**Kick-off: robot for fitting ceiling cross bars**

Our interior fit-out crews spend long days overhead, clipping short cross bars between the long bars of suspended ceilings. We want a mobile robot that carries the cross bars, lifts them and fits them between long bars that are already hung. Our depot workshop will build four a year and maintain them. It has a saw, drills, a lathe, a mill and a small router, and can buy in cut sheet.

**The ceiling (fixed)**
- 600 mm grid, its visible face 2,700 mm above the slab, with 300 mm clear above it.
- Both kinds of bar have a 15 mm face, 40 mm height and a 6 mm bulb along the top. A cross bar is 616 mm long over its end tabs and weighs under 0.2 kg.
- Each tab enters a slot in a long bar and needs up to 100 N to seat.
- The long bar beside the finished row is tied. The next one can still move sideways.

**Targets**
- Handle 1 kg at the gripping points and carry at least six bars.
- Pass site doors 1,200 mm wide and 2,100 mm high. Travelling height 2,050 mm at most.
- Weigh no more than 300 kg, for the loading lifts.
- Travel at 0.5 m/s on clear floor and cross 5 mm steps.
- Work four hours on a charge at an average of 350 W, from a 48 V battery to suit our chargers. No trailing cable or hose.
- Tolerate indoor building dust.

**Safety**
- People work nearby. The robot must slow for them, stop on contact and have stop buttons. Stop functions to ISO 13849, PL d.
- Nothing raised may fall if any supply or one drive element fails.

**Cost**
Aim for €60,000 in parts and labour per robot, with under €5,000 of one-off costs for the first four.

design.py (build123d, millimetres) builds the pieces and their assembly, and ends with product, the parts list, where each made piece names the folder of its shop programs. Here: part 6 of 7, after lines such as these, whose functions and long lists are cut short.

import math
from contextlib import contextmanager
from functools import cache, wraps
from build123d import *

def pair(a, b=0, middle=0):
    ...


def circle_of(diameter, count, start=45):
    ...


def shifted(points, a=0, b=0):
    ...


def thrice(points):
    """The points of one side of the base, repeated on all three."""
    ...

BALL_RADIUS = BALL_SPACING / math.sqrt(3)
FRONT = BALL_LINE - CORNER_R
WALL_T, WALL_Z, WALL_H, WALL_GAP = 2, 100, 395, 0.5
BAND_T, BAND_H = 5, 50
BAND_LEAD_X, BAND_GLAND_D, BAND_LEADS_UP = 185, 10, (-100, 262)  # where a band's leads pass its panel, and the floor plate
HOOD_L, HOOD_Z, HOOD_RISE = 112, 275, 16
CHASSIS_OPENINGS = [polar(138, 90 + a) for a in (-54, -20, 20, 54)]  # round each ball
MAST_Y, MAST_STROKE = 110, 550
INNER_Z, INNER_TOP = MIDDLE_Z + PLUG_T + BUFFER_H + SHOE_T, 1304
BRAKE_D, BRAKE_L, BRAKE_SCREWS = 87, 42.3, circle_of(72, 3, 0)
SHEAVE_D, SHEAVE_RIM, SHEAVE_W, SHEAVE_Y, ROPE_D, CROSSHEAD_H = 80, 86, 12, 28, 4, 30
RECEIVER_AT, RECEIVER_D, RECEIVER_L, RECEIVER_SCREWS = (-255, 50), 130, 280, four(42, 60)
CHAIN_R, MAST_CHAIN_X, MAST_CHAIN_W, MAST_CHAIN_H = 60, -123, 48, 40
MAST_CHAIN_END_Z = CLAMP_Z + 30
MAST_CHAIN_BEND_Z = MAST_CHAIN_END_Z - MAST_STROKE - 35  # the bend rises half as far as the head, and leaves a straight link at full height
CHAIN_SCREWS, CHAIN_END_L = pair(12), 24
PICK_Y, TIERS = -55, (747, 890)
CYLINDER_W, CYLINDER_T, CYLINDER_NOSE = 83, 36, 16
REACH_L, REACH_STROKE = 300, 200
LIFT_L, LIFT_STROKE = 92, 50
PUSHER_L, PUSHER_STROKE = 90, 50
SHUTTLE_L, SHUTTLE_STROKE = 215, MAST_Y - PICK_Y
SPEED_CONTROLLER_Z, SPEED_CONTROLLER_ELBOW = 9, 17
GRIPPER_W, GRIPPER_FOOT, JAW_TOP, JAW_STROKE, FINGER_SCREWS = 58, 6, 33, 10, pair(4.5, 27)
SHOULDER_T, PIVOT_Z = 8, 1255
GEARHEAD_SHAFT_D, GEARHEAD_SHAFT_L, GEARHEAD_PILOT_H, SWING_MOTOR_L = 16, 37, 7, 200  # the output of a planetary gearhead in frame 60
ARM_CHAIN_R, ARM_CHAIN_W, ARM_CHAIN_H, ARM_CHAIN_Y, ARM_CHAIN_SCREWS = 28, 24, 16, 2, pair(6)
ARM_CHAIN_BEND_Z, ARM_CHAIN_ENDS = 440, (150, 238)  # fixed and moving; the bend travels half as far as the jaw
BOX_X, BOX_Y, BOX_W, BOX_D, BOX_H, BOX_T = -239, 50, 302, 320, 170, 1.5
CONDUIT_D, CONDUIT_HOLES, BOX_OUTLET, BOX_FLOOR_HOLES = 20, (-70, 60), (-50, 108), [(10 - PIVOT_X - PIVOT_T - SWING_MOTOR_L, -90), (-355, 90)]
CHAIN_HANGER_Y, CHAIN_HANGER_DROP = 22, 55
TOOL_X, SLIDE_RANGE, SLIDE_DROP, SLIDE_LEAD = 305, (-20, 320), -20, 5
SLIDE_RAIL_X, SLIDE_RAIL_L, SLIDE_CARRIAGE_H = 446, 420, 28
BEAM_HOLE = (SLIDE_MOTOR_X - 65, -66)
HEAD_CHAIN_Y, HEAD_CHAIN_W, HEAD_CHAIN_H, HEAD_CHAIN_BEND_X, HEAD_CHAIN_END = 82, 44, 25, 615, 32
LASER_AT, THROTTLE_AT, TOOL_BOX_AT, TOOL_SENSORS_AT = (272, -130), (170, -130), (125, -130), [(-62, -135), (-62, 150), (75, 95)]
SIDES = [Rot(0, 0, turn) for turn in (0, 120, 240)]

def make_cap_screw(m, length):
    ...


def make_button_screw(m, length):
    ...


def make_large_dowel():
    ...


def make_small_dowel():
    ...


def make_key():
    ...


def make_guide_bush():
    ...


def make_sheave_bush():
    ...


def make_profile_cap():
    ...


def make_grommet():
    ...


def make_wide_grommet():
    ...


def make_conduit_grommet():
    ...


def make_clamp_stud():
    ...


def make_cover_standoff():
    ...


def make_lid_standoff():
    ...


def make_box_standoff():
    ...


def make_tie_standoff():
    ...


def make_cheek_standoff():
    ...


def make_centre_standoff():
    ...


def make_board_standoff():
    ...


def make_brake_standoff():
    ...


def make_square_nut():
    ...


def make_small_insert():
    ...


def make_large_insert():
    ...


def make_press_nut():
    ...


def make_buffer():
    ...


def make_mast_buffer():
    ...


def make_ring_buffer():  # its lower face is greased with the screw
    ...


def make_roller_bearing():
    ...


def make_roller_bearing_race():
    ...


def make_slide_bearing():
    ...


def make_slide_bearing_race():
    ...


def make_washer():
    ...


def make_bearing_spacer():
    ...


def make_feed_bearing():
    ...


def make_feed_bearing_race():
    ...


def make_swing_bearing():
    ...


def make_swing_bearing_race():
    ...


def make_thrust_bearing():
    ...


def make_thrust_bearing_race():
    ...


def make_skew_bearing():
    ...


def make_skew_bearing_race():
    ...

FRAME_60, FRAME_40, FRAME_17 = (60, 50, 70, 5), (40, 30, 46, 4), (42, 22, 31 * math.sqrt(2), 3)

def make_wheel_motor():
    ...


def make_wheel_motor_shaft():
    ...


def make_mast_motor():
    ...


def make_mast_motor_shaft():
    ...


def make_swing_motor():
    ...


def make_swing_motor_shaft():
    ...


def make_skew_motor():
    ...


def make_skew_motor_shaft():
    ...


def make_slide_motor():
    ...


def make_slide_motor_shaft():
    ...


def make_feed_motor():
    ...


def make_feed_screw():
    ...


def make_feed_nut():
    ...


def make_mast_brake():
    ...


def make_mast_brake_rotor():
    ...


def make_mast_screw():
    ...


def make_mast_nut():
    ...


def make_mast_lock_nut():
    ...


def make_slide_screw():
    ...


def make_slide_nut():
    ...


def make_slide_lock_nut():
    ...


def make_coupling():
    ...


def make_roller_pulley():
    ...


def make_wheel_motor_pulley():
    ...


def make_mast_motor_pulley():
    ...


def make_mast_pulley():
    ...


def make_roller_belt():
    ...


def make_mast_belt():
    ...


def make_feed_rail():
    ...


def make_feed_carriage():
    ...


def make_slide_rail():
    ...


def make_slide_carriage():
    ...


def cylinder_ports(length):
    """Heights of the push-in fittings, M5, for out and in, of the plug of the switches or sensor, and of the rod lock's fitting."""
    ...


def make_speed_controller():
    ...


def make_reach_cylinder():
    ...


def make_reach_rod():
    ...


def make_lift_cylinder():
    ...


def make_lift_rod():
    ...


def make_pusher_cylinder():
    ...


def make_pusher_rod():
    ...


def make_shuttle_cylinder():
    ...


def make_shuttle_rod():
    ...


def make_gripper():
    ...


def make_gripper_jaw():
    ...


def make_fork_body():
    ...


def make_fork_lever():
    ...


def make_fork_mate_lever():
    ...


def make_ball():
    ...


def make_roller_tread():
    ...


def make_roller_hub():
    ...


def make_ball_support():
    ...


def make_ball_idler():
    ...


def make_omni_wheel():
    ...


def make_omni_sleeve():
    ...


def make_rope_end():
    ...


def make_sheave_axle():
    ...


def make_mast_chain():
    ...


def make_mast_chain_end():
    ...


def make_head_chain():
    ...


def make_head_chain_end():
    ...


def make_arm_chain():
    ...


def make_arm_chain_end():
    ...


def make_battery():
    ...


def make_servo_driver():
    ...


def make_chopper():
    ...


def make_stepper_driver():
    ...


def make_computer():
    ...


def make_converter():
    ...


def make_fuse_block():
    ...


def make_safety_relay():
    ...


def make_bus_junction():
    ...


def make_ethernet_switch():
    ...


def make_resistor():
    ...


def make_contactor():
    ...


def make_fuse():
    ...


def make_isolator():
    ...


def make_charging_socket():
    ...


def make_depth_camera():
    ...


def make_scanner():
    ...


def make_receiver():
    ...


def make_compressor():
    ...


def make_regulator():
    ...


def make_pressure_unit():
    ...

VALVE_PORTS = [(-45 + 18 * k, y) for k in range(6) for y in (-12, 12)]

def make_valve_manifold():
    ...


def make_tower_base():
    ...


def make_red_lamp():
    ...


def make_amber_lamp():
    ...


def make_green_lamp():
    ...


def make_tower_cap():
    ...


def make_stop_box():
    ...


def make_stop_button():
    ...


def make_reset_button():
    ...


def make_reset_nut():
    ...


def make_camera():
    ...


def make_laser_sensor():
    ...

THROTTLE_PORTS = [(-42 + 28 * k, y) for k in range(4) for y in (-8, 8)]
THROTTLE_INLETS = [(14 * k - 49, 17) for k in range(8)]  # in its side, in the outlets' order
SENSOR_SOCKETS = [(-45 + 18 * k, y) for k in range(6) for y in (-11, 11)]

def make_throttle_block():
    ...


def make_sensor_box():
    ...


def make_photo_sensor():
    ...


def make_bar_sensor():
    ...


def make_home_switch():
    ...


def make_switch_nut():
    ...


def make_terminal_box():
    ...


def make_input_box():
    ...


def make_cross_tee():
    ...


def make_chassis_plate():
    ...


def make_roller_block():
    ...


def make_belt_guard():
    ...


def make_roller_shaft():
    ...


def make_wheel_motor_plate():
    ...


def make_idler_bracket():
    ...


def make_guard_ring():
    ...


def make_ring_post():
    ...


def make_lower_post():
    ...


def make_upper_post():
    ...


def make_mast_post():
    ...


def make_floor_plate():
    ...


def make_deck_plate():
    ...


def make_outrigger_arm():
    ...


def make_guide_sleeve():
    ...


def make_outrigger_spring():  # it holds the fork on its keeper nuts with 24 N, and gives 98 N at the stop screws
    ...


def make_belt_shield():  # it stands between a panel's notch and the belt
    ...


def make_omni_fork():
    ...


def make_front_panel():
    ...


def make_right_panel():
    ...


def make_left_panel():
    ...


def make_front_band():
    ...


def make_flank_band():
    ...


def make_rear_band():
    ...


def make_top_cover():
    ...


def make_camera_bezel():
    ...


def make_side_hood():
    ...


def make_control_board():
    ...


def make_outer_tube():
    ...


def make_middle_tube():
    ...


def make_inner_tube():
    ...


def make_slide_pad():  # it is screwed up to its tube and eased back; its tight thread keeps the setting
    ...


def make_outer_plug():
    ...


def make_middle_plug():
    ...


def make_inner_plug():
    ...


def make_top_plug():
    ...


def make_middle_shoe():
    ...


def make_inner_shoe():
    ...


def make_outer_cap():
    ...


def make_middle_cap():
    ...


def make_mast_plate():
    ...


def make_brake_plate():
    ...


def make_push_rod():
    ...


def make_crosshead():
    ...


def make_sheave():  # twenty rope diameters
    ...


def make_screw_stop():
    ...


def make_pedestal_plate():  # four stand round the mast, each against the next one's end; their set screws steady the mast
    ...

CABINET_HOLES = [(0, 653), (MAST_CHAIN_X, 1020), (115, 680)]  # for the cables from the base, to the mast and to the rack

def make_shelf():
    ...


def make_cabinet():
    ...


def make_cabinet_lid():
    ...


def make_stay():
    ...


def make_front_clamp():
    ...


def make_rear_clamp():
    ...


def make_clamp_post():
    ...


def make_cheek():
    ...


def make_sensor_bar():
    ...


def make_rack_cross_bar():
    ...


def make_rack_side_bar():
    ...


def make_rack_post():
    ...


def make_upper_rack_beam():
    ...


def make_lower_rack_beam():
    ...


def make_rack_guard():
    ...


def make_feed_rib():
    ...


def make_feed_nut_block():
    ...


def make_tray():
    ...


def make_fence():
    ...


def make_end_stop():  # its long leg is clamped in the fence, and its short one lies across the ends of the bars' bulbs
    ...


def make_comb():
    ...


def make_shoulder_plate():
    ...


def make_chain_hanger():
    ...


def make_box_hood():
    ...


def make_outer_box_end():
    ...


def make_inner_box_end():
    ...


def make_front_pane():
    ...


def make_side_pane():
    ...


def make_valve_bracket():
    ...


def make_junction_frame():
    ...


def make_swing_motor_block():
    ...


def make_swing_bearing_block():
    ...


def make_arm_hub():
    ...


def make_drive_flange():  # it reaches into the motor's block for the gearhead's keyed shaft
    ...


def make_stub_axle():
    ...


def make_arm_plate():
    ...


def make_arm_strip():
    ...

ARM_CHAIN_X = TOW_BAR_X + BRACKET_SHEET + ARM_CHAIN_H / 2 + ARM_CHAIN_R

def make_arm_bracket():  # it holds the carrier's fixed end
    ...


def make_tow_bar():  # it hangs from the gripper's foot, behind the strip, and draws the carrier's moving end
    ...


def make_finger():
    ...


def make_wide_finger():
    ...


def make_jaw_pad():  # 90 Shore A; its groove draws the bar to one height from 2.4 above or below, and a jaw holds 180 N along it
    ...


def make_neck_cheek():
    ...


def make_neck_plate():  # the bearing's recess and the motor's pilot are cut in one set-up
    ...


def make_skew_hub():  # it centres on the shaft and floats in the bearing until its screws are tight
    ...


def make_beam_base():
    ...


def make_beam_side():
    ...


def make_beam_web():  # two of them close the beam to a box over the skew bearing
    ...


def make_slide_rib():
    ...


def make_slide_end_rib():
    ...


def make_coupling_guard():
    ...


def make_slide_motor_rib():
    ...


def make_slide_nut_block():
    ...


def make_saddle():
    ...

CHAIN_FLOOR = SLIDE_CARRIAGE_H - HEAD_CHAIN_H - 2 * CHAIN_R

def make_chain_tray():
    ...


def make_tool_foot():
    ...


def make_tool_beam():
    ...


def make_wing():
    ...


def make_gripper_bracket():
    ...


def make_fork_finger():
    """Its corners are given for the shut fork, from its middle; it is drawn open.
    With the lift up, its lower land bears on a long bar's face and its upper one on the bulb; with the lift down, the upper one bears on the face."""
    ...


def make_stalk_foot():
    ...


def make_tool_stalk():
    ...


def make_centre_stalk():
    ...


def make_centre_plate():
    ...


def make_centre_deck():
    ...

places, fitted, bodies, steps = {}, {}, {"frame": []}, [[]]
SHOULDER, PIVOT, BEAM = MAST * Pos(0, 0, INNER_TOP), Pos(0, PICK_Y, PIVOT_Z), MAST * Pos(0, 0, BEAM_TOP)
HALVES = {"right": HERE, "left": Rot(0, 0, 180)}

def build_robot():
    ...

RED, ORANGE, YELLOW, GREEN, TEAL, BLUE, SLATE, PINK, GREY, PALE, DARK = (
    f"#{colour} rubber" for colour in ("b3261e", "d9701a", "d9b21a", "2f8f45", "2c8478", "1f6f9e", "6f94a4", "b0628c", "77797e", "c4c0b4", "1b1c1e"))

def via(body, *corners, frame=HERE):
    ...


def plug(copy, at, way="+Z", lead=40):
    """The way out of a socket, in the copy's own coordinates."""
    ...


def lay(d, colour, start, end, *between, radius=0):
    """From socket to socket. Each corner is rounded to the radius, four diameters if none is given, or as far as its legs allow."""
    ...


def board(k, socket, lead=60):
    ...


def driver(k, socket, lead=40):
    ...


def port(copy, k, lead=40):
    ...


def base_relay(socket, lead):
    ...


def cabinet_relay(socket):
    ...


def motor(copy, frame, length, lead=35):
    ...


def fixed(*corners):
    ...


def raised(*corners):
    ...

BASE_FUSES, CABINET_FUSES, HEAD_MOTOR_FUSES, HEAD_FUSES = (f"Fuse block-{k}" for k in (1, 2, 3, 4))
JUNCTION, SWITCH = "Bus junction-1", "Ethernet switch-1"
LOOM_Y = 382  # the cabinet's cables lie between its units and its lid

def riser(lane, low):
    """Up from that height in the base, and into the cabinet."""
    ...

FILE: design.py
def cabinet_hole(k, lane):
    x, z = shifted(circle_of(20, 6), *CABINET_HOLES[k])[lane]
    return fixed((x, LOOM_Y, z), (x, 250, z))


def mast_chain(lane):
    """Two rows of three lanes."""
    x, radius = MAST_CHAIN_X + 12 * (lane % 3 - 1), CHAIN_R + (7 if lane < 3 else -7)
    bottom, top = MAST_CHAIN_BEND_Z - radius, MAST_CHAIN_END_Z + 2 * CHAIN_R - radius + 7
    return (fixed((x, 250, top), (x, MAST_Y + radius, top), (x, MAST_Y + radius, MAST_CHAIN_END_Z))
            + via("mast", *[(x, MAST_Y + y, z) for y, z in ((radius, MAST_CHAIN_BEND_Z), (radius, bottom), (-radius, bottom), (-radius, MAST_CHAIN_BEND_Z))])
            + raised((x, MAST_Y - radius, INNER_TOP - CHAIN_HANGER_DROP + 8), (x, MAST_Y - radius, INNER_TOP - 14)))


def to_head(d, colour, start, lane):
    """Through the mast's carrier to the terminal box."""
    way = mast_chain(lane)
    lay(d, colour, start, plug("Terminal box-1", (-12 * lane, -50, 50), "-Y", 60), cabinet_hole(1, lane), way, raised((-240, way[-1][1].Y, INNER_TOP - 14)), radius=CHAIN_R + 7)


def wire_power():
    def converter(k, lead):
        return plug("Converter-1", (16 * k - 40, 0, 52), lead=lead)

    def pole(way, side, lead):
        return plug("Battery-1", (128 * way, side - 50, 190), "+X" if way > 0 else "-X", lead)

    def stud(k, way, lead, side=0):
        return plug(f"Contactor-{k}", (13 * way, side, 68), lead=lead)

    def isolator(x):
        return via("frame", (x, FRONT - HOOD_L + 36, HOOD_Z + HOOD_RISE), (x, -240, HOOD_Z + HOOD_RISE), (x, -240, 420 + 2 * x), frame=SIDES[2])

    def inlet(x, lead):
        return plug("Charging socket-1", (x, 0, -24), "-Z", lead)

    lay(6, RED, pole(-1, 0, 109), plug("Fuse-1", (13, 0, 32)))
    lay(6, RED, plug("Fuse-1", (-13, -3, 32), lead=138), isolator(5))
    lay(6, RED, isolator(-5), stud(1, -1, 82, -3), fixed((-110, 0, 410), (200, -35, 410)))
    lay(6, RED, stud(1, 1, 45), stud(2, 1, 45, -3))
    lay(6, RED, stud(2, -1, 62, 3), port(BASE_FUSES, 0, 77), fixed((190, -30, 390), (-190, -30, 390), (-225, -150, 390)))
    lay(6, DARK, pole(1, 4, 45), port(BASE_FUSES, 1, 87), fixed((173, -38, 440), (-185, -38, 400), (-215, -137, 400)))
    for way in (-1, 1):
        lay(3, RED, stud(2, way, 18, -3 * way), plug("Resistor-1", (18 * way, 0, 22), lead=64))
    lay(6, RED, stud(1, -1, 40, 3), converter(5, 56), fixed((225, -100, 368)))
    lay(6, DARK, pole(1, 0, 70), converter(4, 138))
    lay(6, RED, inlet(-5, 40), plug("Fuse-1", (-13, 3, 32), lead=173), fixed((200, -30, 465), (-190, -30, 465)))
    lay(6, DARK, inlet(5, 25), pole(1, -4, 85))
    for k in (1, 2, 3):
        lay(7, RED, port(BASE_FUSES, 1 + k, 55 + 9 * k), driver(k, "supply", 28 + 9 * k))
    lay(8, RED, port(BASE_FUSES, 5, 127), driver(4, "supply", 48), fixed((-195, 90, 440), (-100, 233, 440)), riser(0, 440))
    to_head(8, RED, port(BASE_FUSES, 6, 139) + fixed((-200, 110, 452), (-110, 245, 452)) + riser(3, 452) + fixed((-215, LOOM_Y, 640), (-215, LOOM_Y, 1000)), 0)
    lay(7, RED, port(BASE_FUSES, 7, 151), plug("Chopper-1", (-38, 0, 63), lead=141), fixed((-200, 120, 464), (-105, 208, 464)))
    lay(5, RED, converter(0, 60), board(1, "supply", 100), fixed((120, 14, 372), (-110, 14, 372)))
    lay(5, RED, converter(1, 75), plug("Computer-1", (48, 0, 55), lead=72), fixed((190, 160, 387)))
    lay(6, DARK, converter(2, 128), plug("Compressor-1", (0, 95, 50), "+Y"), fixed((105, 25, 440), (105, 233, 440)), riser(2, 440)[:2], fixed((70, 280, 662)))
    lay(7, RED, converter(3, 108), port(CABINET_FUSES, 0, 21), fixed((110, 20, 420), (100, 245, 420)), riser(4, 420))
    lay(5, RED, port(CABINET_FUSES, 1, 21), board(2, "supply", 62), fixed((-160, LOOM_Y, 850)))
    lay(5, RED, port(CABINET_FUSES, 2, 21), stepper(0), fixed((-40, LOOM_Y, 850), (-165, 370, 850)))
    lay(4, RED, port(CABINET_FUSES, 3, 21), cabinet_relay("supply"))
    lay(4, RED, base_relay("supply", 79), port(CABINET_FUSES, 6, 21), fixed((-80, 270, 392)), riser(8, 392))
    lay(5, RED, port(CABINET_FUSES, 4, 21), plug("Computer-2", (48, 0, 55), lead=19))
    to_head(6, ORANGE, port(CABINET_FUSES, 5, 21) + fixed((-40, LOOM_Y, 880)), 1)


def stepper(k, lead=45):
    return plug("Stepper driver-1", (15 * k - 37.5, -6, 55), "-Y", lead)


def wire_base():
    def coil(k, y, lead):
        return plug(f"Contactor-{k}", (0, y, 58), lead=lead)

    for k, lead in ((1, 140), (2, 150), (3, 130)):
        lay(7, ORANGE, motor(f"Wheel motor-{k}", FRAME_60, 165, lead), driver(k, "motor", lead - 104.5), fixed((-100, 0, 235 + lead))[:k > 1])
    lay(7, ORANGE, motor("Mast motor-1", FRAME_60, 135), driver(4, "motor", 48), fixed((190, 190, 405), (100, 257, 405)), riser(6, 405))
    lay(4, DARK, plug("Mast brake-1", (0, BRAKE_D / 2, 30), "+Y", 55), cabinet_relay("brake out"), fixed((0, 11, 295), (-120, 11, 345), (-116, 233, 380)), riser(1, 380))
    lay(5, GREY, plug("Computer-1", (-48, 0, 55), lead=65), driver(1, "bus in", 40), fixed((-130, 200, 380)))
    for k in (1, 2):
        lay(4, GREY, driver(k, "bus out", 30), driver(k + 1, "bus in", 30))
    lay(4, GREY, driver(3, "bus out", 27), board(1, "bus in", 95))
    lay(5, GREY, board(1, "bus out", 155), driver(4, "bus in", 35), fixed((-100, 257, 427)), riser(7, 427))
    lay(4, DARK, plug("Depth camera-1", (0, 0, 0), "-Z", 17), plug("Computer-1", (24, 0, 55), lead=150), fixed((0, -236, 465), (100, -20, 465), (100, 230, 465)))
    lay(5, DARK, plug("Scanner-1", (4, 0, 0), "-Z", 24), plug("Computer-1", (0, 0, 55), lead=151), fixed((90, -10, 466), (90, 240, 466)))
    lay(5, DARK, plug("Scanner-2", (4, 0, 0), "-Z", 60), plug("Computer-1", (-24, 0, 55), lead=70))
    lay(5, YELLOW, plug("Scanner-1", (-4, 0, 0), "-Z", 24), base_relay("front scanner", 153), fixed((-90, -10, 466), (-100, 150, 466)))
    lay(5, YELLOW, plug("Scanner-2", (-4, 0, 0), "-Z", 45), base_relay("rear scanner", 132))
    lay(5, YELLOW, coil(1, 14, 138), base_relay("contactor", 143), fixed((215, -30, 456), (100, 30, 456), (100, 214, 456)))
    lay(4, YELLOW, board(1, "stop", 100), base_relay("board", 59))
    lay(5, YELLOW, base_relay("link", 135), cabinet_relay("link"), riser(5, 448), fixed((115, LOOM_Y, 740)))
    lay(5, YELLOW, base_relay("drivers", 100), driver(3, "safe in", 73), fixed((-125, 200, 413)))
    for k in (3, 2):
        lay(4, YELLOW, driver(k, "safe out", 20), driver(k - 1, "safe in", 20))
    lay(4, YELLOW, board(1, "enable", 130), coil(2, 14, 84), fixed((-110, 10, 402), (230, 10, 402)))
    lay(4, GREY, board(1, "input 1", 146), coil(2, -14, 100), fixed((-110, 8, 418), (215, 2, 418)))


def wire_bands():
    """The six strips lie in one watched loop. Each lead comes up through the chassis beside a ball, and runs on under the floor plate."""
    z, high, (opening_x, y) = WALL_Z + BAND_H / 2, 215, thrice(shifted(CHASSIS_OPENINGS[:1], 0, BALL_RADIUS))[2]

    def lead(side, way, k):
        x = way * opening_x + 2.2 * k
        return via("frame", *[(way * BAND_LEAD_X + 2.2 * k, level, z) for level in (FRONT + WALL_T + 6, FRONT + 22)], (x, y, z), (x, y, high), frame=side)

    def relay(socket, k):
        x, y = BAND_LEADS_UP
        return base_relay(socket, 35 + 4 * k) + fixed((x + 3 * k, y, 348 + 4 * k), (x + 3 * k, y, high + 14))

    rounds = [SIDES[k] for k in (2, 0, 1)]
    ends = [relay("bands out", -1), *[lead(side, way, k) for side in rounds for way in (-1, 1) for k in (-1, 1)], relay("bands back", 1)]
    for k, (start, end) in enumerate(zip(ends[::2], ends[1::2])):
        past_posts = via("frame", *[(x, FRONT + 16, high) for x, _ in pair(BAND_LEAD_X)], frame=rounds[k // 2]) if k % 2 else []
        lay(3, YELLOW, start, end, past_posts)


def wire_cabinet():
    lay(4, GREY, driver(4, "bus out", 22), stepper(1, 30), fixed((-205, LOOM_Y, 688), (-205, 372, 797)))
    lay(4, GREY, stepper(2, 80), plug("Computer-2", (-48, 0, 55), lead=19))
    lay(4, GREY, plug("Computer-2", (-24, 0, 55), lead=19), board(2, "bus in", 62), fixed((-40, LOOM_Y, 975)))
    to_head(5, GREY, board(2, "bus out", 62), 2)
    to_head(6, GREEN, plug("Computer-2", (0, 0, 55), lead=19), 3)
    lay(5, YELLOW, cabinet_relay("buttons"), plug("Stop box-1", (0, 4, 0), "-Z", 45), fixed((125, LOOM_Y, 880)))
    lay(5, YELLOW, plug("Stop box-1", (0, -4, 0), "-Z", 60), plug("Stop box-2", (0, 0, 0), "-Z", 22))
    lay(4, YELLOW, cabinet_relay("reset"), plug("Reset button-1", (0, 0, -45), "-Z", 22), fixed((85, LOOM_Y, 866)))
    lay(4, YELLOW, cabinet_relay("board"), board(2, "stop", 62))
    to_head(6, YELLOW, cabinet_relay("head"), 4)
    lay(5, YELLOW, cabinet_relay("driver"), driver(4, "safe in", 58), fixed((-45, LOOM_Y, 770), (-45, LOOM_Y, 652)))
    lay(4, DARK, driver(4, "brake", 30), cabinet_relay("brake in"), fixed((-35, LOOM_Y, 680), (-35, LOOM_Y, 765)))
    lay(4, YELLOW, board(2, "enable", 44), stepper(3, 90))
    lay(4, GREY, board(2, "outputs", 62), plug("Compressor-1", (-20, 95, 60), "+Y", 30), fixed((95, LOOM_Y, 870)), cabinet_hole(2, 5)[:1], fixed((120, 280, 671)))
    for k, z in enumerate(TIERS):
        under = fixed((120 + 8 * k, -100, 660), (120 + 8 * k, -290, 622), (65, -420, 622))
        lay(5, GREY, stepper(4 + k, 25), motor(f"Feed motor-{k + 1}", FRAME_17, 48, 36), fixed((-30, LOOM_Y, 792), (115, LOOM_Y, 792)), cabinet_hole(2, k), under, radius=30)
        under = fixed((120 + 8 * k, -100, 645), (115, -280, 614), (-66, -435, 630))
        lay(3, DARK, board(2, f"input {k + 1}", 62), plug(f"Home switch-{k + 1}", (0, 0, -28), "-Z", 33), fixed((105, LOOM_Y, 860)), cabinet_hole(2, 2 + k), under, fixed((-70, -435, z - 50)), radius=20)
    lay(4, GREY, board(2, "input 3", 62), plug("Bar sensor-1", (0, 17, 25), "+Y", 25), cabinet_hole(1, 5), fixed((-175, 200, 1020)), radius=30)
    lay(4, GREY, board(2, "input 4", 62), plug("Bar sensor-2", (9, 0, 25), "+X", 50), fixed((100, LOOM_Y, 880)), cabinet_hole(2, 4), fixed((200, 200, 980), (400, 90, 1075), (330, 70, 1100)), radius=50)
    lay(8, SLATE, plug("Compressor-1", (0, -54, 130)), plug("Receiver-1", (0, 45, RECEIVER_D + 19)), fixed((130, 230, 790), (-150, 230, 795)))
    lay(8, SLATE, plug("Receiver-1", (0, -45, RECEIVER_D + 19), lead=45), plug("Regulator-1", (21, 0, 60), "+X", 60))
    lay(8, PALE, plug("Regulator-1", (0, 22, 25), "+Y", 130), plug("Pressure unit-1", (0, -25, 120), "-Y", 70), fixed((-215, 260, 1040), (-110, 250, 1120)), mast_chain(5),
        raised((MAST_CHAIN_X + 12, 215, INNER_TOP - 14), (150, 215, INNER_TOP - 14)), radius=CHAIN_R)


def box_outlet(lane, x=-42):
    y, z = shifted(circle_of(40, 16) + circle_of(16, 4), BOX_Y + MAST_Y + BOX_OUTLET[0], INNER_TOP + SHOULDER_T + BOX_OUTLET[1])[lane]
    return raised((-150, y, z), (x, y, z))


def past_neck(lane, z):
    return box_outlet(lane, -72) + raised((-40, 73.5, z), (95, 73.5, z))


def wire_shoulder():
    pane = INNER_TOP + SHOULDER_T + BOX_H / 2
    front = [(8, RED, port(HEAD_MOTOR_FUSES, 0, 100) + raised((-345, 50, 1465), (-365, 90, pane))), (6, GREEN, port(SWITCH, 1, 95) + raised((-345, 160, 1460), (-362, 90, pane)))]
    rear = [(6, ORANGE, port(HEAD_FUSES, 0, 45) + raised((-350, 220, pane))), (4, YELLOW, board(3, "stop", 73)), (5, GREY, driver(5, "bus in", 35) + raised((-345, 220, pane))),
            (4, YELLOW, driver(5, "safe in", 45) + raised((-362, 150, 1437), (-362, 220, pane)))]
    for y, x, low, inside in ((CONDUIT_HOLES[0], -465, 1230, front), (CONDUIT_HOLES[1], -490, 1185, rear)):
        y += BOX_Y + MAST_Y
        loop = raised((-284, 130, low), (x + 85, 130, low), (x, (130 + y) / 2, low + 70), (x, y, pane))
        lay(CONDUIT_D, GREY, loop, raised((-384, y, pane)), radius=80)
        for d, colour, end in inside:
            lay(d, colour, loop + raised((-384, y, pane)), end, radius=80)
    for k in (5, 6, 7, 8):
        lay(7 if k == 5 else 6, RED, port(HEAD_MOTOR_FUSES, k - 4, 126 - 8 * k), driver(k, "supply", 99 - 8 * k))
        lay(4, GREY, driver(k, "bus out", 28), driver(k + 1, "bus in", 28) if k < 8 else board(3, "bus in", 96))
    for k in (5, 6, 7):
        lay(4, YELLOW, driver(k, "safe out", 18), driver(k + 1, "safe in", 18))
    lay(4, GREY, board(3, "bus out", 65), port(JUNCTION, 1, 24))
    for k, end in enumerate((board(3, "supply", 80), port(SWITCH, 0, 30), port(JUNCTION, 0, 30)), 1):
        lay(4, RED, port(HEAD_FUSES, k, 38 if k == 1 else 30), end)
    x, y = BOX_FLOOR_HOLES[0]
    lay(7, ORANGE, motor("Swing motor-1", FRAME_60, SWING_MOTOR_L, 37), driver(5, "motor", 65), raised((x, y + MAST_Y, 1457)))
    lay(6, ORANGE, driver(6, "motor", 55), motor("Skew motor-1", FRAME_60, 140), box_outlet(0), raised((-42, 183, 1395)))
    lay(6, ORANGE, driver(7, "motor", 45), motor("Slide motor-1", FRAME_40, 75, 22), box_outlet(5), raised((-42, 25, 1440), (70, 15, 1480)), via("skew", (BEAM_HOLE[0], 20, 1550)))
    lay(6, ORANGE, driver(8, "motor", 40), motor("Slide motor-2", FRAME_40, 75, 22), box_outlet(15), raised((-42, 200, 1440), (-70, 205, 1495)), via("skew", (-BEAM_HOLE[0], 200, 1550)))
    x, y = BOX_FLOOR_HOLES[1]
    lay(4, DARK, plug("Tower base-1", (11, 0, 35), "+X", 39), board(3, "outputs", 40), raised((x, y + MAST_Y, 1364)))
    lay(4, DARK, port(JUNCTION, 2, 50), plug("Valve manifold-2", (-61, 0, 12), "-X"), past_neck(7, 1410))
    lay(4, YELLOW, board(3, "enable", 95), plug("Valve manifold-2", (-61, 12, 12), "-X"), past_neck(6, 1425))
    lay(4, DARK, plug("Valve manifold-2", (-61, -15, 12), "-X", 25), plug("Valve manifold-1", (-61, 15, 12), "-X", 25))
    lay(4, DARK, board(3, "input 1", 85), plug("Pressure unit-1", (-20, 0, 40), "-X", 22), past_neck(8, 1400), raised((125, -8, 1340), (112, -5, 1280)))
    lay(8, BLUE, plug("Pressure unit-1", (32, 0, 120), "+X"), plug("Valve manifold-1", (-61, -10, 12), "-X", 45), raised((220, -15, 1260), (160, -15, 1345)))
    lay(8, GREEN, plug("Valve manifold-1", (61, 0, 12), "+X", 60), plug("Valve manifold-2", (61, 0, 12), "+X", 60), radius=36)


def valve(manifold, k, lead):
    return plug(f"Valve manifold-{manifold}", (*VALVE_PORTS[k], 56), lead=lead)


def cylinder_port(copy, length, end, lead=40):
    return plug(copy, (-CYLINDER_W / 2 - 10, 0, cylinder_ports(length)[end]), "-X", lead)


def speed_controller(k, lead):
    return plug(f"Speed controller-{k}", (0, SPEED_CONTROLLER_ELBOW, SPEED_CONTROLLER_Z), "+Y", lead)


def gripper_port(k, lead=30, y=25):
    return plug(f"Gripper-{k}", (GRIPPER_W / 2 + 8, y, 15), "+X", lead)


def wire_middle():
    def arm(k):
        return cylinder_port("Reach cylinder-1", REACH_L, k, 30)

    def sensed(k, lane):
        return board(3, f"input {k}", 85 + 4 * k) + past_neck(lane, 1405 - 7 * k) + raised((170, -15, 1385 - 7 * k))

    def input_box(x, y, lead):
        return plug("Input box-1", (x, y, 95), lead=lead)

    def behind_arm(*corners):
        return via("swing", (110, -12, 1375), (40, -14, 1440), *corners)

    def arm_chain(lane, *corners):
        """Through the carrier, round the tow bar's foot, and up its back."""
        y, outer, inner = ARM_CHAIN_Y + (-5, 0, 4)[lane], ARM_CHAIN_X + ARM_CHAIN_R, ARM_CHAIN_X - ARM_CHAIN_R
        fixed_end, moving_end = (level - CHAIN_END_L / 2 for level in ARM_CHAIN_ENDS)
        top, back = ARM_CHAIN_BEND_Z + ARM_CHAIN_R, (inner + 4 * lane - 4, 26)
        return (via("swing", (outer, y, fixed_end - 40), (outer, y, ARM_CHAIN_BEND_Z - 10), (outer, y, top), (inner, y, top), (inner, y, ARM_CHAIN_BEND_Z - 10), frame=PIVOT)
                + via("reach", (inner, y, moving_end), (inner, y, moving_end - 18), (*back, moving_end - 18), (*back, moving_end), *[(*back, z) for z in corners], frame=PIVOT))

    for k, (d, colour, start, end, rise) in enumerate((
            (4, BLUE, valve(1, 0, 45), speed_controller(1, 25), behind_arm((-50, -13, 1450))), (4, BLUE, valve(1, 1, 45), speed_controller(2, 25), behind_arm((-62, -13, 1470))),
            (4, DARK, valve(1, 2, 45), gripper_port(1, 18), arm_chain(0)), (4, BLUE, valve(1, 3, 45), arm(3), behind_arm((-74, -18, 1460), (-84, -22, 1660))),
            (4, DARK, sensed(2, 9), arm(2), behind_arm((-78, -22, 1460))),
            (3, DARK, sensed(3, 17), gripper_port(1, 25, -23), arm_chain(1, 520)), (3, DARK, sensed(4, 18), gripper_port(1, 30, -27), arm_chain(2, 520)))):
        round_axis = raised((190 + 6 * k, PICK_Y, 1300), (185 + 6 * k, PICK_Y, PIVOT_Z)) + via("swing", (120 + 5 * k, PICK_Y, PIVOT_Z))
        lay(d, colour, start, end, round_axis, rise, radius=ARM_CHAIN_R)
    jaw_loop = [(10, 120, 1872), (0, 190, 1935), (-163, 190, 1935)]
    for k, (end, over) in enumerate(((speed_controller(3, 22), [(30, 130, 1860), (10, 235, 1899)]), (speed_controller(4, 20), [(10, 55, 1860)]), (gripper_port(4), [(75, 110, 1872), *jaw_loop]))):
        lay(4, TEAL, valve(2, k, 35), end, raised((150, 10 + 5 * k, 1490)), via("skew", (130 + 5 * k, 40, 1640), (125 + 5 * k, 45, 1802), (85 + 5 * k, 60, 1852), *over), radius=35)
    lay(6, DARK, port(JUNCTION, 3, 60), input_box(-20, -20, 50), box_outlet(14), raised((-35, 215, 1430)), via("skew", (-35, 215, 1660)), radius=30)
    lay(5, DARK, port(SWITCH, 2, 60), plug("Camera-2", (0, -22, 26), "-Y", 40), box_outlet(16), raised((-42, 225, 1440)), via("skew", (-15, 228, 1660), (-5, 228, 1900)), radius=30)
    lay(4, DARK, plug("Input box-1", (40, -50, 50), "-Y", 40), cylinder_port("Shuttle cylinder-1", SHUTTLE_L, 2, 30), radius=25)
    lay(4, DARK, plug("Input box-1", (-40, -50, 50), "-Y", 25), gripper_port(4, 45, -25), via("skew", (-180, 227, 1800), (-190, 200, 1935)), radius=30)
    for k, x in ((3, 35), (4, -45)):
        lay(3, DARK, plug(f"Home switch-{k}", (0, 0, -28), "-Z", 60), input_box(x, 30, 60), radius=25)


def wire_tool(hand):
    n = 1 + (hand == "left")
    frame = BEAM * HALVES[hand]

    def at(part, *corners):
        return via(f"{hand} {part}" if part else "skew", *corners, frame=frame)

    def lane_y(lane):
        return HEAD_CHAIN_Y + 5 * (lane - 3)

    def chain(lane, row):
        y, low, high = lane_y(lane), CHAIN_FLOOR + HEAD_CHAIN_H / 2 - row, SLIDE_CARRIAGE_H - HEAD_CHAIN_H / 2 + row
        turn, x = HEAD_CHAIN_BEND_X + CHAIN_R + row, 285 - 3 * row - 4 * lane
        return (at("", (235, y, low), (HEAD_CHAIN_BEND_X, y, low), (turn, y, low), (turn, y, high), (HEAD_CHAIN_BEND_X, y, high))
                + at("slide", (330, y, high), (x, y, high), (x + 15, y + 10, 75 + 4 * lane)) + at("lift", (430, y + 20, 118 + 5 * lane + 3 * row)))

    def over_beam(lane):
        return via("skew", (-20 + 2 * lane, 30, 1672 - 8 * lane), (-110, 28, 1655 - 10 * lane))

    def outlet(k, lead=30):
        return plug(f"Throttle block-{n}", (*THROTTLE_PORTS[k], 52), lead=lead)

    def socket(k, lead=30):
        return plug(f"Sensor box-{n}", (*SENSOR_SOCKETS[k], 62), lead=lead)

    def fork(k, z, lead):
        return plug(f"Fork body-{2 * n - 1 + k}", (32, 0, z), "+X", lead)

    colours = (TEAL, TEAL) if hand == "right" else (PINK, SLATE)
    # Lane k feeds inlet k and outlet k of the throttle block, alike on both tools: lift out and in, pusher out and in, fork 1, fork 2, jaw
    lift, pusher, forks, jaw = ((1, 4), (1, 5), (2, 5), (2, 4)) if hand == "right" else ((1, 2), (1, 3), (2, 2), (2, 3))  # manifold and station
    valves = [(manifold, 2 * station + side) for manifold, station in (lift, pusher, forks, jaw) for side in (0, 1)][:7]
    for lane, (manifold, k) in enumerate(valves):
        if hand == "right":
            lead_in = raised((385 + 6 * lane, 20, 1345 + 18 * lane), (390 + 5 * lane, 178 + 5 * lane, 1360 + 16 * lane), (190, 178 + 5 * lane, 1380 + 11 * lane))
        else:
            lead_in = raised((150 - 5 * lane, 12, 1350 + 16 * lane), (20 + 4 * lane, 22, 1480)) + over_beam(lane + 4)
        lay(4, (GREEN if lane % 2 else TEAL) if hand == "right" else colours[lane // 4], valve(manifold, k, 30 + 5 * lane), plug(f"Throttle block-{n}", (THROTTLE_INLETS[lane][0], 19, THROTTLE_INLETS[lane][1]), "+Y", 58), lead_in,
            at("", (190, lane_y(lane), -102))[:hand == "right"], chain(lane, -3), at("lift", (TOOL_X + THROTTLE_AT[0] + THROTTLE_INLETS[lane][0], -30, 110)), radius=57)
    starts = (port(JUNCTION, 3 + n, 70), port(HEAD_FUSES, 2 + 2 * n, 75), port(HEAD_FUSES, 3 + 2 * n, 85), port(SWITCH, 3, 70))
    for lane, colour in enumerate((YELLOW, ORANGE, RED, GREEN)[:2 + n]):
        lead_in = raised((-42 + 2 * lane, 25, 1450)) + over_beam(lane) if hand == "left" else raised((-42, 190 + 5 * lane, 1420), (150, 190 + 5 * lane, 1440))
        end = socket(lane, 25) if lane < 3 else plug("Camera-1", (0, -22, 26), "-Y", 35) + at("lift", (365, -350, 290), (370, -350, 130), (450, -200, 80))
        lay(4, colour, starts[lane] + box_outlet((1 if hand == "left" else 10) + lane), end, lead_in, chain(lane + 1, 3), at("lift", (440, -20, 80)), radius=63)
    for k in (0, 1):
        lay(4, colours[1], outlet(k), cylinder_port(f"Lift cylinder-{n}", LIFT_L, k, 60), at("lift", (430 + 10 * k, -205, 250), (415 + 10 * k, -210, 130), (340, -180, 70 + 45 * k)), radius=35)
        lay(4, colours[0], outlet(2 + k), cylinder_port(f"Pusher cylinder-{n}", PUSHER_L, k, 40 - 12 * k), at("lift", (400, -60, 255), (345 + 6 * k, -30, 200), (340 + 6 * k, 90 - 12 * k, 198)), radius=22)
        lay(4, colours[0], outlet(4 + k), fork(k, 15, 60), at("lift", *([(450, -240, 245)], [(450, -50, 245), (430, 60, 205)])[k]), radius=40)
        lay(3, DARK, socket(10 + k), fork(k, 40, 75), at("lift", *([(460, -250, 100)], [(480, 40, 85), (440, 240, 110)])[k]), radius=30)
    lay(4, colours[0], outlet(6), gripper_port(n + 1), at("lift", (440, -65, 258), (330, -50, 240)), radius=25)
    lay(4, PALE, socket(9, 35), plug(f"Laser sensor-{n}", (16, 0, 40), "+X", 70), at("lift", (570, -135, 110)), radius=45)
    lay(4, colours[1], socket(3), plug(f"Photo sensor-{3 * n - 2}", (-9, 0, 25), "-X", 45), at("lift", (290, -150, 85), (200, -135, 130)), radius=40)
    lay(4, colours[1], socket(4, 36), plug(f"Photo sensor-{3 * n - 1}", (-9, 0, 25), "-X", 40), at("lift", (290, -135, 95), (200, -70, 120), (195, 150, 130)), radius=35)
    lay(4, colours[1], socket(5), plug(f"Photo sensor-{3 * n}", (9, 0, 25), "+X", 50), at("lift", (445, 30, 90)), radius=35)
    lay(3, DARK, socket(6, 42), cylinder_port(f"Lift cylinder-{n}", LIFT_L, 2, 50), at("lift", (350, -150, 75)), radius=30)
    lay(3, DARK, socket(7, 42), cylinder_port(f"Pusher cylinder-{n}", PUSHER_L, 2, 55), at("lift", (290, -140, 80), (190, -70, 112), (185, 105, 125)), radius=30)
    lay(3, DARK, socket(8, 36), gripper_port(n + 1, 40, -25), at("lift", (290, -128, 102), (185, -100, 135), (180, -90, 250)), radius=30)


def lay_cables():
    for k in (1, 2):
        x, y, z = fitted[f"Sheave-{k}"][1].position
        over = via("mast", *[(x + side, y, z + SHEAVE_D / 2) for side in (-SHEAVE_D / 2, SHEAVE_D / 2)])
        lay(ROPE_D, "stainless steel", *(plug(f"Rope end-{end}", (0, 0, 30))[:1] for end in (k + 2, k)), over, radius=SHEAVE_D / 2)
    wire_power()
    wire_base()
    wire_bands()
    wire_cabinet()
    wire_shoulder()
    wire_middle()
    for hand in HALVES:
        wire_tool(hand)


if __name__ == "__main__":
    build_robot()
    lay_cables()
    assembly = Compound(children=[
        places["Chassis plate"][0] * make_chassis_plate(),  # Chassis plate-1
        *[at * make_lower_post() for at in places["Lower post"]],  # Lower post
        *[at * make_roller_block() for at in places["Roller block"]],  # Roller block
        *[at * make_roller_bearing() for at in places["Roller bearing"]],  # Roller bearing
        *[at * make_roller_bearing_race() for at in places["Roller bearing race"]],  # Roller bearing race
        *[at * make_roller_shaft() for at in places["Roller shaft"]],  # Roller shaft
        *[at * make_key() for at in places["Key"]],  # Key
        *[at * make_roller_hub() for at in places["Roller hub"]],  # Roller hub
        *[at * make_roller_tread() for at in places["Roller tread"]],  # Roller tread
        *[at * make_roller_pulley() for at in places["Roller pulley"]],  # Roller pulley
        *[at * make_wheel_motor_plate() for at in places["Wheel motor plate"]],  # Wheel motor plate
        *[at * make_wheel_motor() for at in places["Wheel motor"]],  # Wheel motor
        *[at * make_wheel_motor_shaft() for at in places["Wheel motor shaft"]],  # Wheel motor shaft
        *[at * make_wheel_motor_pulley() for at in places["Wheel motor pulley"]],  # Wheel motor pulley
        *[at * make_roller_belt() for at in places["Roller belt"]],  # Roller belt
        *[at * make_belt_guard() for at in places["Belt guard"]],  # Belt guard
        *[at * make_omni_fork() for at in places["Omni fork"]],  # Omni fork
        *[at * make_omni_wheel() for at in places["Omni wheel"]],  # Omni wheel
        *[at * make_omni_sleeve() for at in places["Omni sleeve"]],  # Omni sleeve
        *[at * make_guide_sleeve() for at in places["Guide sleeve"]],  # Guide sleeve
        *[at * make_outrigger_spring() for at in places["Outrigger spring"]],  # Outrigger spring
        *[at * make_outrigger_arm() for at in places["Outrigger arm"]],  # Outrigger arm
        *[at * make_guide_bush() for at in places["Guide bush"]],  # Guide bush
        *[at * make_belt_shield() for at in places["Belt shield"]],  # Belt shield
        *[at * make_idler_bracket() for at in places["Idler bracket"]],  # Idler bracket
        *[at * make_ball_idler() for at in places["Ball idler"]],  # Ball idler
        *[at * make_ring_post() for at in places["Ring post"]],  # Ring post
        places["Floor plate"][0] * make_floor_plate(),  # Floor plate-1
        *[at * make_ball_support() for at in places["Ball support"]],  # Ball support
        *[at * make_upper_post() for at in places["Upper post"]],  # Upper post
        *[at * make_mast_post() for at in places["Mast post"]],  # Mast post
        *[at * make_ball() for at in places["Ball"]],  # Ball
        *[at * make_guard_ring() for at in places["Guard ring"]],  # Guard ring
        places["Battery"][0] * make_battery(),  # Battery-1
        *[at * make_servo_driver() for at in places["Servo driver"]],  # Servo driver
        places["Converter"][0] * make_converter(),  # Converter-1
        *[at * make_contactor() for at in places["Contactor"]],  # Contactor
        places["Resistor"][0] * make_resistor(),  # Resistor-1
        *[at * make_fuse_block() for at in places["Fuse block"]],  # Fuse block
        places["Fuse"][0] * make_fuse(),  # Fuse-1
        *[at * make_safety_relay() for at in places["Safety relay"]],  # Safety relay
        places["Chopper"][0] * make_chopper(),  # Chopper-1
        *[at * make_computer() for at in places["Computer"]],  # Computer
        *[at * make_board_standoff() for at in places["Board standoff"]],  # Board standoff
        *[at * make_control_board() for at in places["Control board"]],  # Control board
        places["Outer plug"][0] * make_outer_plug(),  # Outer plug-1
        *[at * make_large_dowel() for at in places["Large dowel"]],  # Large dowel
        places["Thrust bearing"][0] * make_thrust_bearing(),  # Thrust bearing-1
        places["Thrust bearing race"][0] * make_thrust_bearing_race(),  # Thrust bearing race-1
        places["Mast plate"][0] * make_mast_plate(),  # Mast plate-1
        *[at * make_buffer() for at in places["Buffer"]],  # Buffer
        *[at * make_mast_buffer() for at in places["Mast buffer"]],  # Mast buffer
        places["Middle plug"][0] * make_middle_plug(),  # Middle plug-1
        places["Mast screw"][0] * make_mast_screw(),  # Mast screw-1
        places["Mast nut"][0] * make_mast_nut(),  # Mast nut-1
        *[at * make_push_rod() for at in places["Push rod"]],  # Push rod
        places["Middle shoe"][0] * make_middle_shoe(),  # Middle shoe-1
        places["Inner plug"][0] * make_inner_plug(),  # Inner plug-1
        places["Inner shoe"][0] * make_inner_shoe(),  # Inner shoe-1
        places["Ring buffer"][0] * make_ring_buffer(),  # Ring buffer-1
        places["Screw stop"][0] * make_screw_stop(),  # Screw stop-1
        places["Crosshead"][0] * make_crosshead(),  # Crosshead-1
        *[at * make_sheave() for at in places["Sheave"]],  # Sheave
        *[at * make_sheave_bush() for at in places["Sheave bush"]],  # Sheave bush
        places["Sheave axle"][0] * make_sheave_axle(),  # Sheave axle-1
        places["Mast lock nut"][0] * make_mast_lock_nut(),  # Mast lock nut-1
        *[at * make_rope_end() for at in places["Rope end"]],  # Rope end
        places["Inner tube"][0] * make_inner_tube(),  # Inner tube-1
        places["Top plug"][0] * make_top_plug(),  # Top plug-1
        *[at * make_slide_pad() for at in places["Slide pad"]],  # Slide pad

        places["Middle tube"][0] * make_middle_tube(),  # Middle tube-1
        places["Middle cap"][0] * make_middle_cap(),  # Middle cap-1
        places["Outer tube"][0] * make_outer_tube(),  # Outer tube-1
        places["Outer cap"][0] * make_outer_cap(),  # Outer cap-1
        places["Mast motor"][0] * make_mast_motor(),  # Mast motor-1
        places["Mast motor shaft"][0] * make_mast_motor_shaft(),  # Mast motor shaft-1
        places["Mast motor pulley"][0] * make_mast_motor_pulley(),  # Mast motor pulley-1
        *[at * make_square_nut() for at in places["Square nut"]],  # Square nut
        places["Mast pulley"][0] * make_mast_pulley(),  # Mast pulley-1
        places["Mast belt"][0] * make_mast_belt(),  # Mast belt-1
        *[at * make_brake_standoff() for at in places["Brake standoff"]],  # Brake standoff
        places["Brake plate"][0] * make_brake_plate(),  # Brake plate-1
        places["Mast brake"][0] * make_mast_brake(),  # Mast brake-1
        places["Mast brake rotor"][0] * make_mast_brake_rotor(),  # Mast brake rotor-1
        places["Deck plate"][0] * make_deck_plate(),  # Deck plate-1
        *[at * make_pedestal_plate() for at in places["Pedestal plate"]],  # Pedestal plate
        *[at * make_cover_standoff() for at in places["Cover standoff"]],  # Cover standoff
        places["Top cover"][0] * make_top_cover(),  # Top cover-1
        *[at * make_wide_grommet() for at in places["Wide grommet"]],  # Wide grommet
        *[at * make_scanner() for at in places["Scanner"]],  # Scanner
        places["Shelf"][0] * make_shelf(),  # Shelf-1
        *[at * make_feed_rib() for at in places["Feed rib"]],  # Feed rib
        *[at * make_home_switch() for at in places["Home switch"]],  # Home switch
        *[at * make_switch_nut() for at in places["Switch nut"]],  # Switch nut
        *[at * make_feed_motor() for at in places["Feed motor"]],  # Feed motor
        *[at * make_feed_screw() for at in places["Feed screw"]],  # Feed screw
        *[at * make_feed_nut_block() for at in places["Feed nut block"]],  # Feed nut block
        *[at * make_feed_nut() for at in places["Feed nut"]],  # Feed nut
        *[at * make_feed_bearing() for at in places["Feed bearing"]],  # Feed bearing
        *[at * make_feed_bearing_race() for at in places["Feed bearing race"]],  # Feed bearing race
        *[at * make_lower_rack_beam() for at in places["Lower rack beam"]],  # Lower rack beam
        *[at * make_rack_cross_bar() for at in places["Rack cross bar"]],  # Rack cross bar
        *[at * make_profile_cap() for at in places["Profile cap"]],  # Profile cap
        *[at * make_feed_rail() for at in places["Feed rail"]],  # Feed rail
        *[at * make_feed_carriage() for at in places["Feed carriage"]],  # Feed carriage
        *[at * make_tray() for at in places["Tray"]],  # Tray
        *[at * make_fence() for at in places["Fence"]],  # Fence
        *[at * make_end_stop() for at in places["End stop"]],  # End stop
        *[at * make_comb() for at in places["Comb"]],  # Comb
        *[at * make_washer() for at in places["Washer"]],  # Washer
        *[at * make_rack_guard() for at in places["Rack guard"]],  # Rack guard
        *[at * make_rack_side_bar() for at in places["Rack side bar"]],  # Rack side bar
        *[at * make_rack_post() for at in places["Rack post"]],  # Rack post
        *[at * make_upper_rack_beam() for at in places["Upper rack beam"]],  # Upper rack beam
        places["Cabinet"][0] * make_cabinet(),  # Cabinet-1
        *[at * make_press_nut() for at in places["Press nut"]],  # Press nut
        *[at * make_grommet() for at in places["Grommet"]],  # Grommet
        *[at * make_stop_box() for at in places["Stop box"]],  # Stop box
        *[at * make_stop_button() for at in places["Stop button"]],  # Stop button
        places["Reset button"][0] * make_reset_button(),  # Reset button-1
        places["Reset nut"][0] * make_reset_nut(),  # Reset nut-1
        *[at * make_lid_standoff() for at in places["Lid standoff"]],  # Lid standoff
        places["Regulator"][0] * make_regulator(),  # Regulator-1
        places["Stay"][0] * make_stay(),  # Stay-1
        places["Receiver"][0] * make_receiver(),  # Receiver-1
        places["Compressor"][0] * make_compressor(),  # Compressor-1
        places["Rear clamp"][0] * make_rear_clamp(),  # Rear clamp-1
        *[at * make_tie_standoff() for at in places["Tie standoff"]],  # Tie standoff
        places["Front clamp"][0] * make_front_clamp(),  # Front clamp-1
        places["Clamp post"][0] * make_clamp_post(),  # Clamp post-1
        places["Sensor bar"][0] * make_sensor_bar(),  # Sensor bar-1
        *[at * make_bar_sensor() for at in places["Bar sensor"]],  # Bar sensor
        *[at * make_cheek() for at in places["Cheek"]],  # Cheek
        *[at * make_cheek_standoff() for at in places["Cheek standoff"]],  # Cheek standoff
        *[at * make_clamp_stud() for at in places["Clamp stud"]],  # Clamp stud
        places["Mast chain"][0] * make_mast_chain(),  # Mast chain-1
        *[at * make_mast_chain_end() for at in places["Mast chain end"]],  # Mast chain end
        places["Stepper driver"][0] * make_stepper_driver(),  # Stepper driver-1
        places["Cabinet lid"][0] * make_cabinet_lid(),  # Cabinet lid-1
        places["Front panel"][0] * make_front_panel(),  # Front panel-1
        *[at * make_front_band() for at in places["Front band"]],  # Front band
        places["Camera bezel"][0] * make_camera_bezel(),  # Camera bezel-1
        places["Depth camera"][0] * make_depth_camera(),  # Depth camera-1
        places["Right panel"][0] * make_right_panel(),  # Right panel-1
        *[at * make_flank_band() for at in places["Flank band"]],  # Flank band
        *[at * make_rear_band() for at in places["Rear band"]],  # Rear band
        places["Charging socket"][0] * make_charging_socket(),  # Charging socket-1
        places["Left panel"][0] * make_left_panel(),  # Left panel-1
        places["Side hood"][0] * make_side_hood(),  # Side hood-1
        *[at * make_large_insert() for at in places["Large insert"]],  # Large insert
        *[at * make_small_insert() for at in places["Small insert"]],  # Small insert
        places["Isolator"][0] * make_isolator(),  # Isolator-1
        places["Shoulder plate"][0] * make_shoulder_plate(),  # Shoulder plate-1
        *[at * make_neck_cheek() for at in places["Neck cheek"]],  # Neck cheek
        *[at * make_box_standoff() for at in places["Box standoff"]],  # Box standoff
        places["Chain hanger"][0] * make_chain_hanger(),  # Chain hanger-1
        places["Junction frame"][0] * make_junction_frame(),  # Junction frame-1
        places["Terminal box"][0] * make_terminal_box(),  # Terminal box-1
        places["Tower base"][0] * make_tower_base(),  # Tower base-1
        places["Red lamp"][0] * make_red_lamp(),  # Red lamp-1
        places["Amber lamp"][0] * make_amber_lamp(),  # Amber lamp-1
        places["Green lamp"][0] * make_green_lamp(),  # Green lamp-1
        places["Tower cap"][0] * make_tower_cap(),  # Tower cap-1
        places["Pressure unit"][0] * make_pressure_unit(),  # Pressure unit-1
        places["Bus junction"][0] * make_bus_junction(),  # Bus junction-1
        places["Ethernet switch"][0] * make_ethernet_switch(),  # Ethernet switch-1
        places["Valve bracket"][0] * make_valve_bracket(),  # Valve bracket-1
        *[at * make_valve_manifold() for at in places["Valve manifold"]],  # Valve manifold
        places["Outer box end"][0] * make_outer_box_end(),  # Outer box end-1
        places["Side pane"][0] * make_side_pane(),  # Side pane-1
        *[at * make_conduit_grommet() for at in places["Conduit grommet"]],  # Conduit grommet
        places["Inner box end"][0] * make_inner_box_end(),  # Inner box end-1
        places["Box hood"][0] * make_box_hood(),  # Box hood-1
        places["Front pane"][0] * make_front_pane(),  # Front pane-1
        places["Neck plate"][0] * make_neck_plate(),  # Neck plate-1
        places["Skew motor"][0] * make_skew_motor(),  # Skew motor-1
        places["Skew motor shaft"][0] * make_skew_motor_shaft(),  # Skew motor shaft-1
        places["Skew bearing"][0] * make_skew_bearing(),  # Skew bearing-1
        places["Skew bearing race"][0] * make_skew_bearing_race(),  # Skew bearing race-1
        places["Skew hub"][0] * make_skew_hub(),  # Skew hub-1
        places["Arm hub"][0] * make_arm_hub(),  # Arm hub-1
        places["Stub axle"][0] * make_stub_axle(),  # Stub axle-1
        places["Drive flange"][0] * make_drive_flange(),  # Drive flange-1
        places["Arm plate"][0] * make_arm_plate(),  # Arm plate-1
        places["Reach cylinder"][0] * make_reach_cylinder(),  # Reach cylinder-1
        places["Reach rod"][0] * make_reach_rod(),  # Reach rod-1
        *[at * make_speed_controller() for at in places["Speed controller"]],  # Speed controller
        places["Arm strip"][0] * make_arm_strip(),  # Arm strip-1
        places["Arm chain"][0] * make_arm_chain(),  # Arm chain-1
        *[at * make_arm_chain_end() for at in places["Arm chain end"]],  # Arm chain end
        places["Tow bar"][0] * make_tow_bar(),  # Tow bar-1
        places["Arm bracket"][0] * make_arm_bracket(),  # Arm bracket-1
        *[at * make_gripper() for at in places["Gripper"]],  # Gripper
        *[at * make_gripper_jaw() for at in places["Gripper jaw"]],  # Gripper jaw
        *[at * make_finger() for at in places["Finger"]],  # Finger
        *[at * make_jaw_pad() for at in places["Jaw pad"]],  # Jaw pad
        places["Swing motor block"][0] * make_swing_motor_block(),  # Swing motor block-1
        places["Swing motor"][0] * make_swing_motor(),  # Swing motor-1
        places["Swing motor shaft"][0] * make_swing_motor_shaft(),  # Swing motor shaft-1
        places["Swing bearing block"][0] * make_swing_bearing_block(),  # Swing bearing block-1
        places["Swing bearing"][0] * make_swing_bearing(),  # Swing bearing-1
        places["Swing bearing race"][0] * make_swing_bearing_race(),  # Swing bearing race-1
        places["Beam base"][0] * make_beam_base(),  # Beam base-1
        *[at * make_beam_side() for at in places["Beam side"]],  # Beam side
        *[at * make_beam_web() for at in places["Beam web"]],  # Beam web
        *[at * make_slide_screw() for at in places["Slide screw"]],  # Slide screw
        *[at * make_slide_nut() for at in places["Slide nut"]],  # Slide nut
        *[at * make_slide_nut_block() for at in places["Slide nut block"]],  # Slide nut block
        *[at * make_slide_rib() for at in places["Slide rib"]],  # Slide rib
        *[at * make_slide_bearing() for at in places["Slide bearing"]],  # Slide bearing
        *[at * make_slide_bearing_race() for at in places["Slide bearing race"]],  # Slide bearing race
        *[at * make_bearing_spacer() for at in places["Bearing spacer"]],  # Bearing spacer
        *[at * make_slide_end_rib() for at in places["Slide end rib"]],  # Slide end rib
        *[at * make_slide_lock_nut() for at in places["Slide lock nut"]],  # Slide lock nut
        *[at * make_coupling() for at in places["Coupling"]],  # Coupling
        *[at * make_slide_motor_rib() for at in places["Slide motor rib"]],  # Slide motor rib
        *[at * make_slide_motor() for at in places["Slide motor"]],  # Slide motor
        *[at * make_slide_motor_shaft() for at in places["Slide motor shaft"]],  # Slide motor shaft
        *[at * make_coupling_guard() for at in places["Coupling guard"]],  # Coupling guard
        *[at * make_slide_rail() for at in places["Slide rail"]],  # Slide rail
        *[at * make_slide_carriage() for at in places["Slide carriage"]],  # Slide carriage
        *[at * make_chain_tray() for at in places["Chain tray"]],  # Chain tray
        *[at * make_head_chain() for at in places["Head chain"]],  # Head chain
        *[at * make_head_chain_end() for at in places["Head chain end"]],  # Head chain end
        *[at * make_saddle() for at in places["Saddle"]],  # Saddle
        *[at * make_small_dowel() for at in places["Small dowel"]],  # Small dowel
        *[at * make_tool_foot() for at in places["Tool foot"]],  # Tool foot
        *[at * make_lift_cylinder() for at in places["Lift cylinder"]],  # Lift cylinder
        *[at * make_lift_rod() for at in places["Lift rod"]],  # Lift rod
        *[at * make_tool_beam() for at in places["Tool beam"]],  # Tool beam
        *[at * make_wing() for at in places["Wing"]],  # Wing
        *[at * make_sensor_box() for at in places["Sensor box"]],  # Sensor box
        *[at * make_laser_sensor() for at in places["Laser sensor"]],  # Laser sensor
        *[at * make_photo_sensor() for at in places["Photo sensor"]],  # Photo sensor
        *[at * make_throttle_block() for at in places["Throttle block"]],  # Throttle block
        *[at * make_pusher_cylinder() for at in places["Pusher cylinder"]],  # Pusher cylinder
        *[at * make_pusher_rod() for at in places["Pusher rod"]],  # Pusher rod
        *[at * make_gripper_bracket() for at in places["Gripper bracket"]],  # Gripper bracket
        *[at * make_fork_body() for at in places["Fork body"]],  # Fork body
        *[at * make_fork_lever() for at in places["Fork lever"]],  # Fork lever
        *[at * make_fork_mate_lever() for at in places["Fork mate lever"]],  # Fork mate lever
        *[at * make_fork_finger() for at in places["Fork finger"]],  # Fork finger
        places["Stalk foot"][0] * make_stalk_foot(),  # Stalk foot-1
        places["Tool stalk"][0] * make_tool_stalk(),  # Tool stalk-1
        *[at * make_camera() for at in places["Camera"]],  # Camera
        places["Centre plate"][0] * make_centre_plate(),  # Centre plate-1
        *[at * make_centre_standoff() for at in places["Centre standoff"]],  # Centre standoff
        places["Centre deck"][0] * make_centre_deck(),  # Centre deck-1
        places["Input box"][0] * make_input_box(),  # Input box-1
        places["Centre stalk"][0] * make_centre_stalk(),  # Centre stalk-1
        places["Shuttle cylinder"][0] * make_shuttle_cylinder(),  # Shuttle cylinder-1
        places["Shuttle rod"][0] * make_shuttle_rod(),  # Shuttle rod-1
        *[at * make_wide_finger() for at in places["Wide finger"]],  # Wide finger
        *[at * make_cross_tee() for at in places["Cross tee"]],  # Cross tee
        *[at * make_button_screw(4, 6) for at in places["Button screw M4x6"]],  # Button screw M4x6
        *[at * make_button_screw(4, 8) for at in places["Button screw M4x8"]],  # Button screw M4x8
        *[at * make_button_screw(4, 10) for at in places["Button screw M4x10"]],  # Button screw M4x10
        *[at * make_button_screw(4, 12) for at in places["Button screw M4x12"]],  # Button screw M4x12
        *[at * make_button_screw(4, 16) for at in places["Button screw M4x16"]],  # Button screw M4x16
        *[at * make_button_screw(4, 25) for at in places["Button screw M4x25"]],  # Button screw M4x25
        *[at * make_button_screw(5, 12) for at in places["Button screw M5x12"]],  # Button screw M5x12
        *[at * make_button_screw(5, 16) for at in places["Button screw M5x16"]],  # Button screw M5x16
        *[at * make_button_screw(5, 20) for at in places["Button screw M5x20"]],  # Button screw M5x20
        *[at * make_button_screw(5, 22) for at in places["Button screw M5x22"]],  # Button screw M5x22
        *[at * make_button_screw(5, 30) for at in places["Button screw M5x30"]],  # Button screw M5x30
        *[at * make_cap_screw(3, 6) for at in places["Cap screw M3x6"]],  # Cap screw M3x6
        *[at * make_cap_screw(3, 8) for at in places["Cap screw M3x8"]],  # Cap screw M3x8
        *[at * make_cap_screw(3, 10) for at in places["Cap screw M3x10"]],  # Cap screw M3x10
        *[at * make_cap_screw(3, 12) for at in places["Cap screw M3x12"]],  # Cap screw M3x12
        *[at * make_cap_screw(4, 8) for at in places["Cap screw M4x8"]],  # Cap screw M4x8
        *[at * make_cap_screw(4, 10) for at in places["Cap screw M4x10"]],  # Cap screw M4x10
        *[at * make_cap_screw(4, 12) for at in places["Cap screw M4x12"]],  # Cap screw M4x12
        *[at * make_cap_screw(4, 14) for at in places["Cap screw M4x14"]],  # Cap screw M4x14
        *[at * make_cap_screw(4, 16) for at in places["Cap screw M4x16"]],  # Cap screw M4x16
        *[at * make_cap_screw(4, 20) for at in places["Cap screw M4x20"]],  # Cap screw M4x20
        *[at * make_cap_screw(4, 50) for at in places["Cap screw M4x50"]],  # Cap screw M4x50
        *[at * make_cap_screw(5, 10) for at in places["Cap screw M5x10"]],  # Cap screw M5x10
        *[at * make_cap_screw(5, 12) for at in places["Cap screw M5x12"]],  # Cap screw M5x12
        *[at * make_cap_screw(5, 14) for at in places["Cap screw M5x14"]],  # Cap screw M5x14
        *[at * make_cap_screw(5, 16) for at in places["Cap screw M5x16"]],  # Cap screw M5x16
        *[at * make_cap_screw(5, 20) for at in places["Cap screw M5x20"]],  # Cap screw M5x20
        *[at * make_cap_screw(5, 25) for at in places["Cap screw M5x25"]],  # Cap screw M5x25
        *[at * make_cap_screw(5, 30) for at in places["Cap screw M5x30"]],  # Cap screw M5x30
        *[at * make_cap_screw(6, 12) for at in places["Cap screw M6x12"]],  # Cap screw M6x12
        *[at * make_cap_screw(6, 20) for at in places["Cap screw M6x20"]],  # Cap screw M6x20
